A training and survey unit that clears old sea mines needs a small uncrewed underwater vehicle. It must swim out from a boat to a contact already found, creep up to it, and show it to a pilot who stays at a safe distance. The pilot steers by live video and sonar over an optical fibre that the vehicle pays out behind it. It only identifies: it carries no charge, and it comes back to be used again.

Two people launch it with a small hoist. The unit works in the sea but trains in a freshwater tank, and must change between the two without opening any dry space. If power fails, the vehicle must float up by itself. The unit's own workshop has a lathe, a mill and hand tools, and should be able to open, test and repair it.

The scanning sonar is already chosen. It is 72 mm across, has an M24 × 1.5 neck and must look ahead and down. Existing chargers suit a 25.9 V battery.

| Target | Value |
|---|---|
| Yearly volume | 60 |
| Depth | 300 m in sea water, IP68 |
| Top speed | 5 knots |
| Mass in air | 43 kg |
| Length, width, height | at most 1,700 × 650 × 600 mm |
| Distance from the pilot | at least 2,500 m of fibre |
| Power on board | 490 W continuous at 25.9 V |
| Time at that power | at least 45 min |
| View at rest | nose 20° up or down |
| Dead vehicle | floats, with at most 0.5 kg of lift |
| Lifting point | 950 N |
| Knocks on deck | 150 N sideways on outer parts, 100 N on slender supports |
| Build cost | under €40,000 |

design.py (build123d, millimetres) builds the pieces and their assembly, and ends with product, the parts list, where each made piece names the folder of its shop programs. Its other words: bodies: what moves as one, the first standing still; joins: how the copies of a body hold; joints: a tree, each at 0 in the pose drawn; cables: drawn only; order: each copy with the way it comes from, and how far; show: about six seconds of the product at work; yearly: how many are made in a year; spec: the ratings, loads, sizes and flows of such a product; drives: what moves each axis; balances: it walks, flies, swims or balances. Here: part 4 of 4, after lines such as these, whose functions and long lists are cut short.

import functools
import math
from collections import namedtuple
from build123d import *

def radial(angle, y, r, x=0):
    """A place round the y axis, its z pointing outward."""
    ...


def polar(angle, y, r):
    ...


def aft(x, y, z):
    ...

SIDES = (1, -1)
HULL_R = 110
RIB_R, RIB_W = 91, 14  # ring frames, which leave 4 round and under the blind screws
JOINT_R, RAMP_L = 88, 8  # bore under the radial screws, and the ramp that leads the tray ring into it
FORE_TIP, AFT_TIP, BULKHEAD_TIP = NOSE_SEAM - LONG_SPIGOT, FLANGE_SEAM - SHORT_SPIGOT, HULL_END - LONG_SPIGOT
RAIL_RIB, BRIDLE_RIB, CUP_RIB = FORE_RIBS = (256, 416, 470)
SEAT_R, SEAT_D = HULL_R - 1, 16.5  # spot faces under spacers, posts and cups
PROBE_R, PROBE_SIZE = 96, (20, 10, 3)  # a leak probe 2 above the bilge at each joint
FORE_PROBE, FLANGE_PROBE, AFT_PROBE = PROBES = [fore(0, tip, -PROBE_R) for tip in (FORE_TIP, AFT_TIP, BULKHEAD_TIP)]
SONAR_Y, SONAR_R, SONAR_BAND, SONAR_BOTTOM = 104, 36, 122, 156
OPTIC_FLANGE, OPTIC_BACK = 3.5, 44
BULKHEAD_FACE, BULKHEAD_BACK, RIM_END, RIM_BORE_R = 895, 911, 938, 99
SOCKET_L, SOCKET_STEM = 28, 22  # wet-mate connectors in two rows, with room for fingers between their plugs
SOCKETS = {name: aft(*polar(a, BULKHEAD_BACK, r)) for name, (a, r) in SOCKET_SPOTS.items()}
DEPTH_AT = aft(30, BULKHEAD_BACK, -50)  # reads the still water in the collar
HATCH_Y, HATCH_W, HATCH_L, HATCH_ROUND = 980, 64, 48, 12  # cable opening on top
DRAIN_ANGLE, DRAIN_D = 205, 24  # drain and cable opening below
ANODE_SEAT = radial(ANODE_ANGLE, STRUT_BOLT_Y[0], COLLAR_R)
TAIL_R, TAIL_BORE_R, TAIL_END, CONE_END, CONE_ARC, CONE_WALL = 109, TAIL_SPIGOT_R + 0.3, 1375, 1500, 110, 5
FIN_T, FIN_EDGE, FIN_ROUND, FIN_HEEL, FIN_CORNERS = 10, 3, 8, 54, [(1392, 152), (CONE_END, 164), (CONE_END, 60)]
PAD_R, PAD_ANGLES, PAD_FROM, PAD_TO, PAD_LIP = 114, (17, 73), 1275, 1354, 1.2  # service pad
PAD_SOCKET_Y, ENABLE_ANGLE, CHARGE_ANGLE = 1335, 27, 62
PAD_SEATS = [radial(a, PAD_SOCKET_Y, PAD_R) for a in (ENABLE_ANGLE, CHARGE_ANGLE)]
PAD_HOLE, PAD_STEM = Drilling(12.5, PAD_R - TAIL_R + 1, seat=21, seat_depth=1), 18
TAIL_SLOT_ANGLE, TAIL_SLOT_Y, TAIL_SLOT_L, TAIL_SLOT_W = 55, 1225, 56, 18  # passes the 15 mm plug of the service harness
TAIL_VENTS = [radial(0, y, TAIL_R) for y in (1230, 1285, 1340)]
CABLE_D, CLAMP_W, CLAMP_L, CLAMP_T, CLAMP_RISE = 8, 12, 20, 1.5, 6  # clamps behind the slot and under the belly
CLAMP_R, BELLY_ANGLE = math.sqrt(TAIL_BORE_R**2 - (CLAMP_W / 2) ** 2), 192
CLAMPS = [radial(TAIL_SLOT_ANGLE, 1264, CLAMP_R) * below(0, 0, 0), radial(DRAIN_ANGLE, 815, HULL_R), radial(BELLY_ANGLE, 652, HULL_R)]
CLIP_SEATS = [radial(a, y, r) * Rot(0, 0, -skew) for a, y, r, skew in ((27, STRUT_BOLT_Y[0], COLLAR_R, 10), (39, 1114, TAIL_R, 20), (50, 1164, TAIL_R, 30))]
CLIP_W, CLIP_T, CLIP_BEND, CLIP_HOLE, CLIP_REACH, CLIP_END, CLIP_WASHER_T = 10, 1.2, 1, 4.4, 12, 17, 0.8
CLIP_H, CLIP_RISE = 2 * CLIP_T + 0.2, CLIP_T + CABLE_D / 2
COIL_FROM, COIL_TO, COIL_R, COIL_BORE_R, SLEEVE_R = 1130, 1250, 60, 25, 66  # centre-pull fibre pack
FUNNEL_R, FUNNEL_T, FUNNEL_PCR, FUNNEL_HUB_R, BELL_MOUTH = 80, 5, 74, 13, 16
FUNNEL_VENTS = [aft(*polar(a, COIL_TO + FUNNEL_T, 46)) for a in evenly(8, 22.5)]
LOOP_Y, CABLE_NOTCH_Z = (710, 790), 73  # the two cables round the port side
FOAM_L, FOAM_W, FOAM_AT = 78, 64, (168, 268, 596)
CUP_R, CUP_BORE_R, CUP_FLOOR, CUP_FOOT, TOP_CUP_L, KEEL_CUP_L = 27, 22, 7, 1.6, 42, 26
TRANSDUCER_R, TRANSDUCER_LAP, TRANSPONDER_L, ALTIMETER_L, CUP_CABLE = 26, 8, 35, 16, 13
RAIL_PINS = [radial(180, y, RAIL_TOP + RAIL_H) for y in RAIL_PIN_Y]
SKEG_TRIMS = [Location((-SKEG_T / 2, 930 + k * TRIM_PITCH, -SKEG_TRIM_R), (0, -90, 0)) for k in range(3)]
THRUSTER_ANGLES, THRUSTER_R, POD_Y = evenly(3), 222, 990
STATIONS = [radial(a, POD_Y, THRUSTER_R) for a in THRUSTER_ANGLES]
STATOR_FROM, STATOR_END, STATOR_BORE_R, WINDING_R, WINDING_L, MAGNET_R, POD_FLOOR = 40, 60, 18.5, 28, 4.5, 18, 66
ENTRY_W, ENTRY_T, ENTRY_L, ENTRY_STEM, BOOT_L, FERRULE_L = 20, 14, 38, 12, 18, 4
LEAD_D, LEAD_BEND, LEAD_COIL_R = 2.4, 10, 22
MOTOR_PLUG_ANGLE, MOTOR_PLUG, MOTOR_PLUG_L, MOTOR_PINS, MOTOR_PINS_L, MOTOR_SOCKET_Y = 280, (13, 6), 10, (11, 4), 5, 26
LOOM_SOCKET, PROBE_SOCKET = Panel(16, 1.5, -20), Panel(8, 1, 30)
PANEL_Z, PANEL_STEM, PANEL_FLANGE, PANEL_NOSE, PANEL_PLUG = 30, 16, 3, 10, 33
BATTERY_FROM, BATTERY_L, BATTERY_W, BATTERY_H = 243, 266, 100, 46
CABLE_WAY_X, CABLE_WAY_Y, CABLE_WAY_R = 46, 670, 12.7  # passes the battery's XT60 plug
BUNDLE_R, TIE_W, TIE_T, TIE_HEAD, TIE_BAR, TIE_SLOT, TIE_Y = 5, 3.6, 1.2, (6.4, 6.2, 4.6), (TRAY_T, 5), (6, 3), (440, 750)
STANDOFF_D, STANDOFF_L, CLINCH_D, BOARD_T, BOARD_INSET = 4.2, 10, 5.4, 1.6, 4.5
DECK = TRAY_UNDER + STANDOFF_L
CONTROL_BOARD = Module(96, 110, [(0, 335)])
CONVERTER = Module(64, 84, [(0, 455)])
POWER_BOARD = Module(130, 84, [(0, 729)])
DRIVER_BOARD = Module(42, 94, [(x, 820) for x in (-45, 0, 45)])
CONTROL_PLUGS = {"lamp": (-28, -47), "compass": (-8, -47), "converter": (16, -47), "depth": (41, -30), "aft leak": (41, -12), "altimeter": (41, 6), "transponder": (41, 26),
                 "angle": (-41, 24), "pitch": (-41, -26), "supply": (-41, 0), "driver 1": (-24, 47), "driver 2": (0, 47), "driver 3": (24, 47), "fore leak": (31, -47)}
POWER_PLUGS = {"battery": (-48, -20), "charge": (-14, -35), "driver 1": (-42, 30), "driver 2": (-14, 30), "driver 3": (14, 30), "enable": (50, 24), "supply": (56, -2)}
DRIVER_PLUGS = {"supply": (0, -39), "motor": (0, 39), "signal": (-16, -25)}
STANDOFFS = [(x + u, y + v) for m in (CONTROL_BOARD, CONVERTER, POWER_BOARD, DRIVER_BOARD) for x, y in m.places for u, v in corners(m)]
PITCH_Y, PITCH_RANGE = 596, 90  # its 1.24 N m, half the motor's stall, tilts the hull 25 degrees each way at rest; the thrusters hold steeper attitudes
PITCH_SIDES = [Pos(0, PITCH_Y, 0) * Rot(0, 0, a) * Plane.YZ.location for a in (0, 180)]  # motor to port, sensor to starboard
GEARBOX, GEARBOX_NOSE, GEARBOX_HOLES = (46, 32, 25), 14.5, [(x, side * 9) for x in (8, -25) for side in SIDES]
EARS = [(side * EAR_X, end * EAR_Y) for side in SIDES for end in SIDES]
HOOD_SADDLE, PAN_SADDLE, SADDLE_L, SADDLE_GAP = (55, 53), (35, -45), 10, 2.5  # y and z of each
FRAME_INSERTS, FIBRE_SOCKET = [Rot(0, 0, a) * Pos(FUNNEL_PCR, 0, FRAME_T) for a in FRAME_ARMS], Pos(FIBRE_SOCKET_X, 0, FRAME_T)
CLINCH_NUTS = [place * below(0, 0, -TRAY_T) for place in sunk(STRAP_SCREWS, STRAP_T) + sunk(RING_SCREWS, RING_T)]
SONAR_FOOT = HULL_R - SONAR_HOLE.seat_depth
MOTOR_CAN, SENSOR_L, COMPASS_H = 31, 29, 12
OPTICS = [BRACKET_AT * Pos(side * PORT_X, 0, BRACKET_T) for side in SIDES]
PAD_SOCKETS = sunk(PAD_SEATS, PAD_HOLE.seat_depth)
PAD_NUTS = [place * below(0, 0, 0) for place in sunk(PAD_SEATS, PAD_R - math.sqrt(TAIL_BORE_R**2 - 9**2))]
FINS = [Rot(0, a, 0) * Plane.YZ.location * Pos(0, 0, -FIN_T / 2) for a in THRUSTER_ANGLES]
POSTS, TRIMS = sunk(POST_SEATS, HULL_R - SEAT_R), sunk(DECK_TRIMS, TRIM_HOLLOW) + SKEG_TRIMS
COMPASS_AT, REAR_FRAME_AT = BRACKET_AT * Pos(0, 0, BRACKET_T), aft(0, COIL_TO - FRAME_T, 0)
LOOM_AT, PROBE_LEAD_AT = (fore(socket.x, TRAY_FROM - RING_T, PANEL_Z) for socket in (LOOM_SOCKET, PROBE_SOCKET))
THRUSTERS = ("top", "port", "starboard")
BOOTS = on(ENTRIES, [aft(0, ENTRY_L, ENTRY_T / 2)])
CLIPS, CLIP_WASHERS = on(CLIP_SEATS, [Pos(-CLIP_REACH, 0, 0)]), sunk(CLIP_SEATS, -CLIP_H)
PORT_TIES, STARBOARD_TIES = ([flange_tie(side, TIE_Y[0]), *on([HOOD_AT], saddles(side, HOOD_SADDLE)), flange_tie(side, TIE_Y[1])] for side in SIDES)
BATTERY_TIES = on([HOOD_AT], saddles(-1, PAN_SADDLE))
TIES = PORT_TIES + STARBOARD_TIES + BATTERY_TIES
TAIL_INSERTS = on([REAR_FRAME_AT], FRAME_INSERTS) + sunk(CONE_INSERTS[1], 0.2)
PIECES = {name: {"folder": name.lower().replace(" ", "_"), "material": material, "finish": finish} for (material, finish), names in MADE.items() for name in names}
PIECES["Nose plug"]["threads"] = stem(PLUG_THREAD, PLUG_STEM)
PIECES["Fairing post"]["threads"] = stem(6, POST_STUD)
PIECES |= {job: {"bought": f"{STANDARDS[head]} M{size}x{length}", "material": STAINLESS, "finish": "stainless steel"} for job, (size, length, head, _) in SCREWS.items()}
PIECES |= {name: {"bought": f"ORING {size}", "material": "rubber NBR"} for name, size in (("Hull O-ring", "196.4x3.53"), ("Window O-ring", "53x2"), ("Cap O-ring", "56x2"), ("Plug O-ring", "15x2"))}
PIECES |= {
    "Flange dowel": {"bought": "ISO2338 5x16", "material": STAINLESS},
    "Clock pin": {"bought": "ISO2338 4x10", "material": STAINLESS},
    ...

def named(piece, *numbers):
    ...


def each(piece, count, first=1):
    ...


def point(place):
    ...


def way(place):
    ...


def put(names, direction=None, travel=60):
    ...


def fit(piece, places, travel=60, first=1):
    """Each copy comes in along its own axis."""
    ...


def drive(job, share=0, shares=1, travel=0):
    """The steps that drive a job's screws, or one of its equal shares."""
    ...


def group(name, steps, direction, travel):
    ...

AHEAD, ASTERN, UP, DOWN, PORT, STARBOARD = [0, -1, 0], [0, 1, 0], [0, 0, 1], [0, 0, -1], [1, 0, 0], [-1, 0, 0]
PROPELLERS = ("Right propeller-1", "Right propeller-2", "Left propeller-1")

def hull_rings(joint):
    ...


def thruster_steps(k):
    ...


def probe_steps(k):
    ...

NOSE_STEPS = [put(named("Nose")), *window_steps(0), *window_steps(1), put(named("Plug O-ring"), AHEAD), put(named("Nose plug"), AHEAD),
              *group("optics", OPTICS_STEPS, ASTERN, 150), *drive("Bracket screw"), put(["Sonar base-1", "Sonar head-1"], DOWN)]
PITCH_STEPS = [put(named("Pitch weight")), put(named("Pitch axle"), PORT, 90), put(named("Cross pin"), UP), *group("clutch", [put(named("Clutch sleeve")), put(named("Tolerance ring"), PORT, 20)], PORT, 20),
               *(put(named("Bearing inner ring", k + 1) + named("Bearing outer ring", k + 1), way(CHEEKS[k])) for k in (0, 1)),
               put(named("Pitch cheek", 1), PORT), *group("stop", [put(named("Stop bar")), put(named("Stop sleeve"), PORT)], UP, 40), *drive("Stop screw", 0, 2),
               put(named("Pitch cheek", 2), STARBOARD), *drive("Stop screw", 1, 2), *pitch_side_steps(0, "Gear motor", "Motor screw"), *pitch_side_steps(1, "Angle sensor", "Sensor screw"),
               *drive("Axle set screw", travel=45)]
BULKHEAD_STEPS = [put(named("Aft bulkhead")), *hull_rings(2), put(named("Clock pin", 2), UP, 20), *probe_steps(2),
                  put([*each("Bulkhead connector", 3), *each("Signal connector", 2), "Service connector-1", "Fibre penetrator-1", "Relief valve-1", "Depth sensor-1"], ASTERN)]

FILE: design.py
CHASSIS_STEPS = [put(named("Tray")), put(each("Standoff", len(STANDOFFS)), DOWN, 20), *fit("Clinch nut", CLINCH_NUTS, 20), put(each("Grommet", 2), UP, 20),
                 *group("bulkhead", BULKHEAD_STEPS, ASTERN, 60), *drive("Tab screw", travel=70),
                 *group("pitch unit", PITCH_STEPS, UP, 110), *drive("Cheek screw"), put(named("Weight hood"), UP, 110),
                 *group("pan", [put(named("Weight pan")), put(each("Pan insert", len(EARS)), UP, 20)], DOWN, 80), *drive("Hood screw"), put(named("Payload block"), DOWN), *drive("Payload screw"),
                 put(each("Battery mat", 2), DOWN), put(named("Battery"), DOWN), put(each("Battery strap", 2), DOWN), *drive("Strap screw"), put(each("Runner", 2), AHEAD, 730), *drive("Runner screw"),
                 put(["Control board-1", "Fibre converter-1", "Power board-1", *each("Driver board", 3)], UP), *drive("Board screw"),
                 put(named("Tray ring"), AHEAD), *drive("Ring screw"), put(["Loom socket-1", "Probe socket-1"], AHEAD), {**put(each("Cable tie", len(TIES))), "in_place": "tied"}]
CONE_STEPS = [put(named("Tail cone")), *fit("Tail insert", TAIL_INSERTS[len(FRAME_INSERTS):], 20, len(FRAME_INSERTS) + 1), put(each("Fin", len(FINS)), ASTERN, 130), put(named("Guide tube"), AHEAD, 130),
              *(put(named("Tail float", n), AHEAD, 190) for n in (2, 1))]
FRAME_STEPS = [put(named("Rear frame")), put(each("Tail insert", len(FRAME_INSERTS)), ASTERN, 20), put(named("Fibre socket"), ASTERN)]
TAIL_STEPS = [put(named("Tail tube")), put(named("Front frame"), AHEAD), put(named("Pack float"), ASTERN, 250), *group("rear frame", FRAME_STEPS, ASTERN, 160), *fit("Cable clamp", CLAMPS[:1], 20),
              *fit("Clip insert", CLIP_SEATS[1:], 20), *fit("Vent plug", TAIL_VENTS, 20), put(named("Service pad"), way(radial(sum(PAD_ANGLES) / 2, 0, 0))),
              put(["Enable socket-1", "Shorting plug-1"], way(PAD_SEATS[0])), put(["Charge socket-1", "Charge cap-1"], way(PAD_SEATS[1])), *fit("Socket nut", PAD_NUTS, 20)]
# The nose's loom and the probes are plugged in at the hull's mouth, and the wet plugs through the open end of the collar, before nose and tail close them
ORDER = [put(named("Fore hull")), *hull_rings(0), put(named("Flange dowel"), ASTERN), put(named("Clock pin"), UP, 20), *probe_steps(0), *drive("Blanking screw"),
         *group("aft hull", [put(named("Aft hull")), *hull_rings(1), *probe_steps(1)], ASTERN, 50), *drive("Flange bolt"),
         *group("chassis", CHASSIS_STEPS, ASTERN, 760), *drive("Bulkhead screw"), put(["Loom plug-1", "Probe plug-1"], AHEAD), *group("nose", NOSE_STEPS, AHEAD, 60), *drive("Nose screw"),
         put(named("Thruster collar"), ASTERN), *drive("Collar screw"), put(named("Anode"), way(ANODE_SEAT)),
         *group("skeg", [put(named("Skeg")), *fit("Skeg insert", SKEG_TRIMS, 20)], DOWN, 60), *drive("Skeg screw"), *(step for k in range(3) for step in thruster_steps(k)),
         put(named("Transponder cup"), UP), put(named("Altimeter cup"), DOWN), *drive("Cup screw"), put(named("Transponder"), UP), put(named("Altimeter"), DOWN), *drive("Cup set screw"),
         *fit("Cable clamp", CLAMPS[1:], 20, 2), *group("tail", TAIL_STEPS, ASTERN, 40), *drive("Tail screw"),
         *fit("Harness clip", CLIPS, 20), *fit("Clip washer", CLIP_WASHERS, 20), *drive("Clip screw"),
         *group("rail", [put(named("Belly rail")), *fit("Rail pin", RAIL_PINS), put(each("Spacer", 2), UP, 20)], DOWN, 60), *drive("Rail screw"),
         put(each("Spacer", 2, 3), UP), put(named("Lifting eye"), UP), put(each("Eye washer", 2), UP), *drive("Eye screw"), *fit("Fairing post", POSTS), *fit("Trim weight", TRIMS), *drive("Trim screw"),
         *group("fairing", [put(named("Fairing")), put(each("Buoyancy block", len(FOAM_AT)), DOWN, 100)], UP, 140), *drive("Fairing screw"),
         put(["Fibre coil-1", "Coil sleeve-1"], ASTERN, 260), put(named("Fibre funnel"), ASTERN, 130), *drive("Funnel screw"), *group("cone", CONE_STEPS, ASTERN, 140), *drive("Cone screw")]

JOINS = [["Flange dowel-1", "Fore hull-1", "press"], ["Clock pin-1", "Fore hull-1", "press"], ["Clock pin-2", "Aft bulkhead-1", "press"],
         ["Cross pin-1", "Pitch weight-1", "press"], ["Stop sleeve-1", "Stop bar-1", "glue"], ["Lamp emitter-1", "Lamp-1", "solder"],
         *([name, "Belly rail-1", "press"] for name in each("Rail pin", 2)), ["Cable clamp-1", "Tail tube-1", "glue"], *([name, "Aft hull-1", "glue"] for name in each("Cable clamp", 2, 2)),
         *([name, "Tray-1", "glue"] for name in each("Battery mat", 2)), *([name, "Tray-1", "snap"] for name in each("Grommet", 2)),
         *([name, "Tray-1", "press"] for name in each("Standoff", len(STANDOFFS)) + each("Clinch nut", len(CLINCH_NUTS))),
         *([name, "Fairing-1", "glue"] for name in each("Buoyancy block", len(FOAM_AT))),
         *([tie, f"{bar}-1", "tie"] for tie, bar in zip(each("Cable tie", len(TIES)), 2 * ["Tray", "Weight hood", "Weight hood", "Tray"] + 2 * ["Weight pan"])),
         # Heat-set inserts
         *([name, "Rear frame-1" if k < len(FRAME_INSERTS) else "Tail cone-1", "press"] for k, name in enumerate(each("Tail insert", len(TAIL_INSERTS)))),
         *([name, "Skeg-1", "press"] for name in each("Skeg insert", len(SKEG_TRIMS))), *([name, "Tail tube-1", "press"] for name in each("Clip insert", len(CLIPS) - 1)),
         *([name, "Weight pan-1", "press"] for name in each("Pan insert", len(EARS))),
         # Solvent cement
         *([name, "Tail tube-1", "glue"] for name in ("Front frame-1", "Rear frame-1")), *([name, "Tail cone-1", "glue"] for name in each("Fin", len(FINS))),
         ["Guide tube-1", "Tail cone-1", "glue"],
         # Epoxy, and press fits
         *([name, "Guide tube-1", "glue"] for name in each("Tail float", 2)), ["Pack float-1", "Front frame-1", "glue"], *([name, "Tail tube-1", "glue"] for name in each("Vent plug", len(TAIL_VENTS))),
         *([f"{piece}-{n}", f"Motor pod-{n}", how] for n in (1, 2, 3) for piece, how in (("Stator", "glue"), ("Shaft seal", "press"), ("Inner shaft seal", "press"))),
         *([f"Motor plug-{n}", f"Stator-{n}", "press"] for n in (1, 2, 3)),
         *([f"{race} bearing inner ring-{n}", f"Rotor shaft-{n}", "press"] for race in ("Motor", "Floating") for n in (1, 2, 3)), *(["Tolerance ring-1", name, "press"] for name in ("Clutch sleeve-1", "Pitch axle-1")),
         # The glue on this turning screw is removable threadlocker, which every other screw in metal has too
         ["Axle set screw-1", "Pitch axle-1", "glue"],
         *(join for n in (1, 2) for join in ([f"Bearing inner ring-{n}", "Pitch axle-1", "press"], [f"Bearing outer ring-{n}", f"Pitch cheek-{n}", "press"]))]
BODIES = {"hull": named("Fore hull"),
          **{f"{name} rotor": [PROPELLERS[k], *(f"{piece}-{k + 1}" for piece in ("Magnet ring", "Rotor shaft", "Rotor spacer", "Motor bearing inner ring", "Floating bearing inner ring", "Thrust washer")),
                               *(copy for piece in ("Shaft washer", "Shaft nut") for copy in each(piece, 2, 2 * k + 1))] for k, name in enumerate(THRUSTERS)},
          "pitch weight": ["Pitch weight-1", "Pitch axle-1", "Cross pin-1", "Clutch sleeve-1", "Tolerance ring-1", "Gear motor shaft-1", "Angle sensor shaft-1",
                           *each("Bearing inner ring", 2), "Axle set screw-1"]}


def cable(d, *corners, finish="black rubber"):
    """A cable along straight runs, with a bend at each corner."""
    spots = [Vector(c) for c in corners]
    runs = [b - a for a, b in zip(spots, spots[1:])]
    needs = [0, *(math.tan(math.radians(a.get_angle(b)) / 2) + 0.01 for a, b in zip(runs, runs[1:])), 0]
    through = [(spots[0], runs[0])]
    for k in range(1, len(runs)):
        reach = min(4 * d * max(needs[k], 1), *(runs[j].length * needs[k] / (needs[j] + needs[j + 1]) for j in (k - 1, k)))
        through += [(spots[k] - runs[k - 1].normalized() * reach, runs[k - 1]), (spots[k] + runs[k].normalized() * reach, runs[k])]
    through.append((spots[-1], runs[-1]))
    through = [b for a, b in zip([None, *through], through) if a is None or (b[0] - a[0]).length > 0.5]
    return {"d": d, "finish": finish, "through": [["hull", point(Pos(p)), [round(v, 4) for v in heading.normalized()]] for p, heading in through]}


def cores(d, count, *corners, pitch=1.5):
    """Single cores side by side."""
    return [cable(d, *((x + (k - (count - 1) / 2) * pitch * d, y, z) for x, y, z in corners), finish="red plastic") for k in range(count)]


def axial(place, *heights, x=0, y=0):
    """Corners along the axis of a plug or socket."""
    return [tuple((place * Pos(x, y, z)).position) for z in heights]


def wet(name, station):
    """The last two corners of a cable that ends on a bulkhead connector, from outside."""
    return axial(SOCKETS[name], station - BULKHEAD_BACK, SOCKET_L)


def dry(name, run=30, x=0):
    return axial(SOCKETS[name], -SOCKET_STEM - run, -SOCKET_STEM, x=x)


def behind_ring(socket, run, x=0, y=0):
    return axial(socket, -PANEL_STEM - run, -PANEL_STEM, x=x, y=y)


def plug(module, at, height, copy=0):
    """The first two corners of a cable that rises from a plug on a board."""
    x, y = (u + v for u, v in zip(module.places[copy], at))
    return [(x, y, DECK + BOARD_T), (x, y, height)]


def control(name, height):
    return plug(CONTROL_BOARD, CONTROL_PLUGS[name], height)


def power(name, height):
    return plug(POWER_BOARD, POWER_PLUGS[name], height)


def driver(name, copy, height):
    return plug(DRIVER_BOARD, DRIVER_PLUGS[name], height, copy)


def converter(x, y, height):
    (u, v), = CONVERTER.places
    return [(u + x, v + y, height), (u + x, v + y, DECK + 24)]


def tied(ties, angle, d):
    """The corners of a cable that runs aft through a row of ties, against the strap at an angle round the bundle."""
    return [tuple(tie.position + Vector(polar(angle, y, BUNDLE_R - d / 2))) for tie in ties for y in (-SADDLE_L, SADDLE_L)]


def pod_lead(station, beside):
    """One core from the cable entry: out along its stem, over to the cap's wall, and round to the plug."""
    bend = LEAD_BEND + beside
    y, turn = ENTRY_STEM + bend, 2 * math.degrees(math.atan((LEAD_COIL_R - bend) / (LEAD_COIL_R + bend)))
    end = MOTOR_PLUG_ANGLE - math.degrees(MOTOR_PLUG[0] / 2 / LEAD_COIL_R)
    spots = [aft(-beside, ENTRY_STEM, 0), Pos(-beside, y, bend), *(radial(turn + (end - turn) * k / 4, y, LEAD_COIL_R) * Rot(0, 90, 0) for k in range(5))]
    return {"d": LEAD_D, "finish": "red plastic", "through": [["hull", point(station * spot), way(station * spot)] for spot in spots]}


def round_collar(k, side, y):
    """A lower thruster's cable, up round the collar, in at the top and across to its connector."""
    return [*axial(BOOTS[k], BOOT_L, BOOT_L + 52), *(polar(side * a, s, r) for a, s, r in ((128, 966, 117), (104, 962, 118.5), (80, 962, 118), (60, (962 + y) / 2, 118), (38, y, 120), (13, y, 126))),
            *wet(THRUSTERS[k], y)]


def under_tray(x):
    """Down through the port grommet, and aft."""
    return [(x, CABLE_WAY_Y, HOOD_SADDLE[1]), (x, CABLE_WAY_Y, -45), (x, 790, -45)]


CUP_TAIL, HATCH_WAY, HATCH_SIDE = CUP_RIB + 17, POD_Y - ENTRY_T / 2, 20
TAIL_FORK = [polar(TAIL_SLOT_ANGLE, y, CLAMP_R - CLAMP_RISE) for y in (1240, 1280, 1292)]
BATTERY_WAY = BATTERY_TIES[0].position.X
NOSE_FORK = [(0, 120, z) for z in (58, 24, 10)]
BILGE_WAY = [(0, y, 1.5 - r) for y, r in ((CUP_RIB + RIB_W, RIB_R), (200, RIB_R), (186, JOINT_R), (FORE_TIP - 12, JOINT_R))]
# Supply: battery 25.9 V 40 A, on two 4 mm2 cores -> power board (30 A fuse, main relay). Charging: socket -> service connector -> blocking diode -> 5 A fuse -> battery.
# Hotel rail 25.9 V 1.2 A, tapped ahead of the main fuse: 3 A fuse -> shorting plug -> relay coil and control board: lamp (switched there),
#   and through a resettable fuse each sonar (0.5 A), transponder and altimeter (0.2 A).
#   Pulling the plug switches everything off; the control board's watchdog drops relay and precharge after one second without the link, and the vehicle floats up.
#   A leak only warns the pilot and starts the ascent, so the thrusters stay alive.
# Thruster rail 25.9 V, 17 A rated and 27 A peak: precharged through 10 ohms and read back over the supply cable before the relay closes; then a 15 A fuse each
#   -> driver boards 1 to 3, which chop at 9.5 A -> bulkhead connectors -> motor plugs -> port, top and starboard stators, 7 A rated and 9.5 A peak, all on 1.5 mm2 cores.
# 12 V 1 A from the control board: pitch gear motor (bridge on that board), camera, fibre converter.
# 5 V 0.3 A from the control board: processor, compass, depth sensor (16 bit converter on that board), angle sensor, three leak probes.
CABLES = [
    # In the sea: thrusters, altimeter, transponder
    cable(CABLE_D, *axial(BOOTS[0], BOOT_L), *wet("top", HATCH_WAY)),
    cable(CABLE_D, *round_collar(1, 1, 968)),
    cable(CABLE_D, *round_collar(2, -1, 996)),
    cable(CABLE_D, *wet("altimeter", HATCH_WAY)[::-1], (-HATCH_SIDE, HATCH_WAY, 128), polar(-9, 915, 121), polar(0, 872, 116), polar(15, 830, 116), *(polar(a, LOOP_Y[1], 116) for a in range(32, 175, 20)),
          polar(BELLY_ANGLE, 770, 118), polar(BELLY_ANGLE, LOOP_Y[0], 125), *(polar(BELLY_ANGLE, y, HULL_R + CLAMP_RISE) for y in (680, 624)),
          polar(186, 580, 133), polar(182, 537, 133), polar(180, 512, 123), polar(180, CUP_TAIL, SEAT_R + KEEL_CUP_L - CUP_CABLE)),

    cable(CABLE_D, *wet("transponder", HATCH_Y)[::-1], polar(DRAIN_ANGLE, HATCH_Y, 58), polar(DRAIN_ANGLE, HATCH_Y, 140), polar(DRAIN_ANGLE, 925, 122), polar(DRAIN_ANGLE, 860, 116), polar(DRAIN_ANGLE, 740, 117),
          *(polar(a, LOOP_Y[0], 116) for a in range(182, 60, -20)), polar(36, LOOP_Y[0], 120), (81, 672, 97), (80, 590, 106), (80, 528, 106), (40, 528, 128), (0, 528, SEAT_R + TOP_CUP_L - CUP_CABLE),
          (0, CUP_TAIL, SEAT_R + TOP_CUP_L - CUP_CABLE)),
    # The service harness has no slack: it is plugged in with the tail held alongside, and then clipped down. The fibre lead has a loop in the collar
    cable(CABLE_D, *wet("service", HATCH_WAY)[::-1], (HATCH_SIDE, HATCH_WAY, 55), (HATCH_SIDE, HATCH_WAY, 134),
          *(corner for clip in CLIPS for y in (-CLIP_W, CLIP_W) for corner in axial(clip, CLIP_RISE, y=y)), polar(TAIL_SLOT_ANGLE, 1204, 116), *TAIL_FORK[:2]),
    *(cable(4, *TAIL_FORK[1:], polar((a + TAIL_SLOT_ANGLE) / 2, 1312, 80), *axial(socket, -PAD_STEM - 16, -PAD_STEM)) for a, socket in zip((ENABLE_ANGLE, CHARGE_ANGLE), PAD_SOCKETS)),
    cable(2, *wet("fibre", 955)[::-1], (0, 1010, 0), (0, 1100, 0), (0, 1100, -70), (-5, 1030, -70), (-60, 1030, -20), polar(-75, 1095, 93), polar(-75, 1140, 100), polar(-88, 1175, 100),
          *axial(REAR_FRAME_AT * FIBRE_SOCKET, -45, -SOCKET_STEM), finish="orange plastic"),
    cable(1, *axial(FUNNEL_VENTS[-2], -FUNNEL_T, 25), (-80, 1286, 22), (-88, 1315, 16), *axial(REAR_FRAME_AT * FIBRE_SOCKET, 65, SOCKET_L), finish="orange plastic"),
    cable(1, (COIL_BORE_R, COIL_TO - 50, 0), (0, COIL_TO + 10, 0), (0, CONE_END, 0), finish="orange plastic"),
    # In the pods
    *(pod_lead(station, k * 1.1 * LEAD_D) for station in STATIONS for k in (-1, 0, 1)),
    # On the tray
    *cores(5, 2, (BATTERY_WAY, BATTERY_FROM + BATTERY_L, PAN_SADDLE[1]), *tied(BATTERY_TIES, 0, 2 * BUNDLE_R), (-CABLE_WAY_X, CABLE_WAY_Y, PAN_SADDLE[1]), (-CABLE_WAY_X, CABLE_WAY_Y, 30),
           *power("battery", 30)[::-1], pitch=1),
    *(core for k in range(3) for core in cores(3, 2, *power(f"driver {k + 1}", 24), *driver("supply", k, 24)[::-1])),
    *(core for k, name in enumerate(("port", "top", "starboard")) for core in cores(3, 3, *driver("motor", k, 22), *dry(name, 15))),
    *(cable(3, *control(f"driver {k + 1}", 30 + 4 * k), *tied(ties, angle, 3), *driver("signal", k, 34 + 4 * k)[::-1], finish="grey plastic")
      for k, (ties, angle) in enumerate(((STARBOARD_TIES, 258), (PORT_TIES, 70), (PORT_TIES, 125)))),
    cable(5, *control("supply", 36), *tied(STARBOARD_TIES[:3], 0, 5), (-30, 694, 48), (20, 706, 30), *power("supply", 30)[::-1], finish="red plastic"),
    cable(3, *power("enable", 34), *dry("service", 60, 2), finish="grey plastic"),
    cable(4, *power("charge", 28), (30, 750, 30), (56, 800, 28), *dry("service", 50, -2), finish="red plastic"),
    cable(3, *control("pitch", 22), *tied(PORT_TIES[:1], 235, 3), (58.5, 490, 0), (58.5, PITCH_Y + GEARBOX_NOSE - GEARBOX[0] - MOTOR_CAN, 0), finish="red plastic"),
    cable(3, *control("angle", 26), *tied(STARBOARD_TIES[:1], 190, 3), (-58, 510, 0), (-58, PITCH_Y - GEARBOX_NOSE, 0), finish="grey plastic"),
    cable(3, *control("converter", 40), *converter(20, -22, 40), finish="grey plastic"),
    cable(3, *control("depth", 28), *tied(PORT_TIES[:3], 180, 3)[:-1], *under_tray(CABLE_WAY_X - 3), *axial(DEPTH_AT, -60, -SOCKET_STEM), finish="grey plastic"),
    cable(2, *control("aft leak", 32), *tied(PORT_TIES[:3], 290, 2)[:-1], *under_tray(CABLE_WAY_X - 8), *axial(AFT_PROBE, 14, PROBE_SIZE[2], x=7), finish="grey plastic"),
    cable(4, *control("altimeter", 40), *tied(PORT_TIES, 0, 4), (40, 790, 50), *dry("altimeter", 50), finish="grey plastic"),
    cable(4, *control("transponder", 48), *tied(STARBOARD_TIES, 115, 4), *dry("transponder", 50), finish="grey plastic"),
    cable(2, *converter(-20, 22, 50)[::-1], *tied(STARBOARD_TIES[1:], 190, 2), (-40, 790, 56), *dry("fibre", 50), finish="orange plastic"),
    # From the tray to the sockets on its ring
    cable(3, *control("lamp", 22), *behind_ring(LOOM_AT, 40, -3, -3), finish="red plastic"),
    cable(3, *control("compass", 22), *behind_ring(LOOM_AT, 40, 3, -3), finish="grey plastic"),
    cable(3, *converter(-20, -22, 50)[::-1], *behind_ring(LOOM_AT, 40, -3, 3), finish="grey plastic"),
    cable(4, *converter(0, -22, 54)[::-1], *behind_ring(LOOM_AT, 40, 3, 3), finish="grey plastic"),
    cable(2, *control("fore leak", PANEL_Z), *behind_ring(PROBE_LEAD_AT, 40)[1:], finish="grey plastic"),
    # The nose's loom, with a loop that lets the nose stand 200 off the hull
    cable(7, *axial(LOOM_AT, PANEL_PLUG, 58), (-55, 64, 55), (55, 64, 55), (58, 120, 58), *NOSE_FORK[:2], finish="grey plastic"),
    *(cable(3, *NOSE_FORK[1:], (side * 30, 120, -8), *axial(optic, OPTIC_BACK + 19, OPTIC_BACK), finish="grey plastic") for side, optic in zip(SIDES, OPTICS)),
    cable(3, *NOSE_FORK[1:], *axial(COMPASS_AT, 40, COMPASS_H), finish="grey plastic"),
    cable(4, *NOSE_FORK[1:], (0, SONAR_Y, -60), (0, SONAR_Y, 12 - SONAR_FOOT), finish="grey plastic"),
    # The hull's two probes; their lead is bonded along the bilge
    cable(2, *axial(FLANGE_PROBE, PROBE_SIZE[2], 20, x=7), *BILGE_WAY, (PROBE_SOCKET.x, 110, -50), *axial(PROBE_LEAD_AT, 52, PANEL_PLUG), finish="grey plastic"),
    cable(2, *axial(FORE_PROBE, PROBE_SIZE[2], 20, x=7), (PROBE_SOCKET.x, 110, -50), finish="grey plastic"),
]
THRUSTER_SPEED = 2000 * 6  # degrees a second


def run(top, port, starboard, pitch, seconds):
    return {"move": {**{f"{name} thruster": 360 * turns for name, turns in zip(THRUSTERS, (top, port, starboard))}, "pitch weight": pitch}, "seconds": seconds, "steady": True}


product = {
    "name": "Mine identification underwater vehicle",
    "yearly": 60,
    "pieces": PIECES,
    "bodies": BODIES,
    "joins": JOINS,
    "joints": [*({"name": f"{name} thruster", "type": "hinge", "on": "hull", "moves": f"{name} rotor", "at": point(station * Pos(0, (STATOR_FROM + STATOR_END) / 2, 0)), "axis": ASTERN}
                 for name, station in zip(THRUSTERS, STATIONS)),
               {"name": "pitch weight", "type": "hinge", "on": "hull", "moves": "pitch weight", "at": point(PITCH_SIDES[0]), "axis": PORT, "range": [-PITCH_RANGE, PITCH_RANGE]}],
    "drives": [*({"joint": f"{name} thruster", "by": [f"Stator-{k + 1}", f"Magnet ring-{k + 1}"], "rated": 0.7, "peak": 0.95, "speed": THRUSTER_SPEED} for k, name in enumerate(THRUSTERS)),
               {"joint": "pitch weight", "by": ["Gear motor-1", "Gear motor shaft-1"], "rated": 1.4, "peak": 2, "speed": 36}],  # its bridge limits the current to 0.5 A
    "balances": True,  # it swims; on deck it settles by one degree onto the lower guards and a rail pin
    "cables": CABLES,
    "order": ORDER,
    "show": [run(-3, -3, 3, 0, 1.5), run(-4, -6, 1, 0, 1), {"light": True, "seconds": 0.5}, run(-6, -7, 2, -50, 1.5), run(-3, -4, -1, 45, 2.7)],
    "spec": {"grams": 43000, "size": [None, FIN_CORNERS[1][0], None], "volts": 25.9, "watts": 490, "ip": 68,
             # Twice the weight in air on the eye, full thrust, and knocks on deck
             "loads": [{"on": "Lifting eye-1", "newtons": 950, "way": UP}, *({"on": f"Motor pod-{n}", "newtons": 69, "way": AHEAD} for n in (1, 2, 3)),
                       *({"on": name, "newtons": 150, "way": PORT} for name in ("Skeg-1", "Fin-1", "Guard-1")), {"on": "Rail pin-1", "newtons": 100, "way": PORT}]},
}
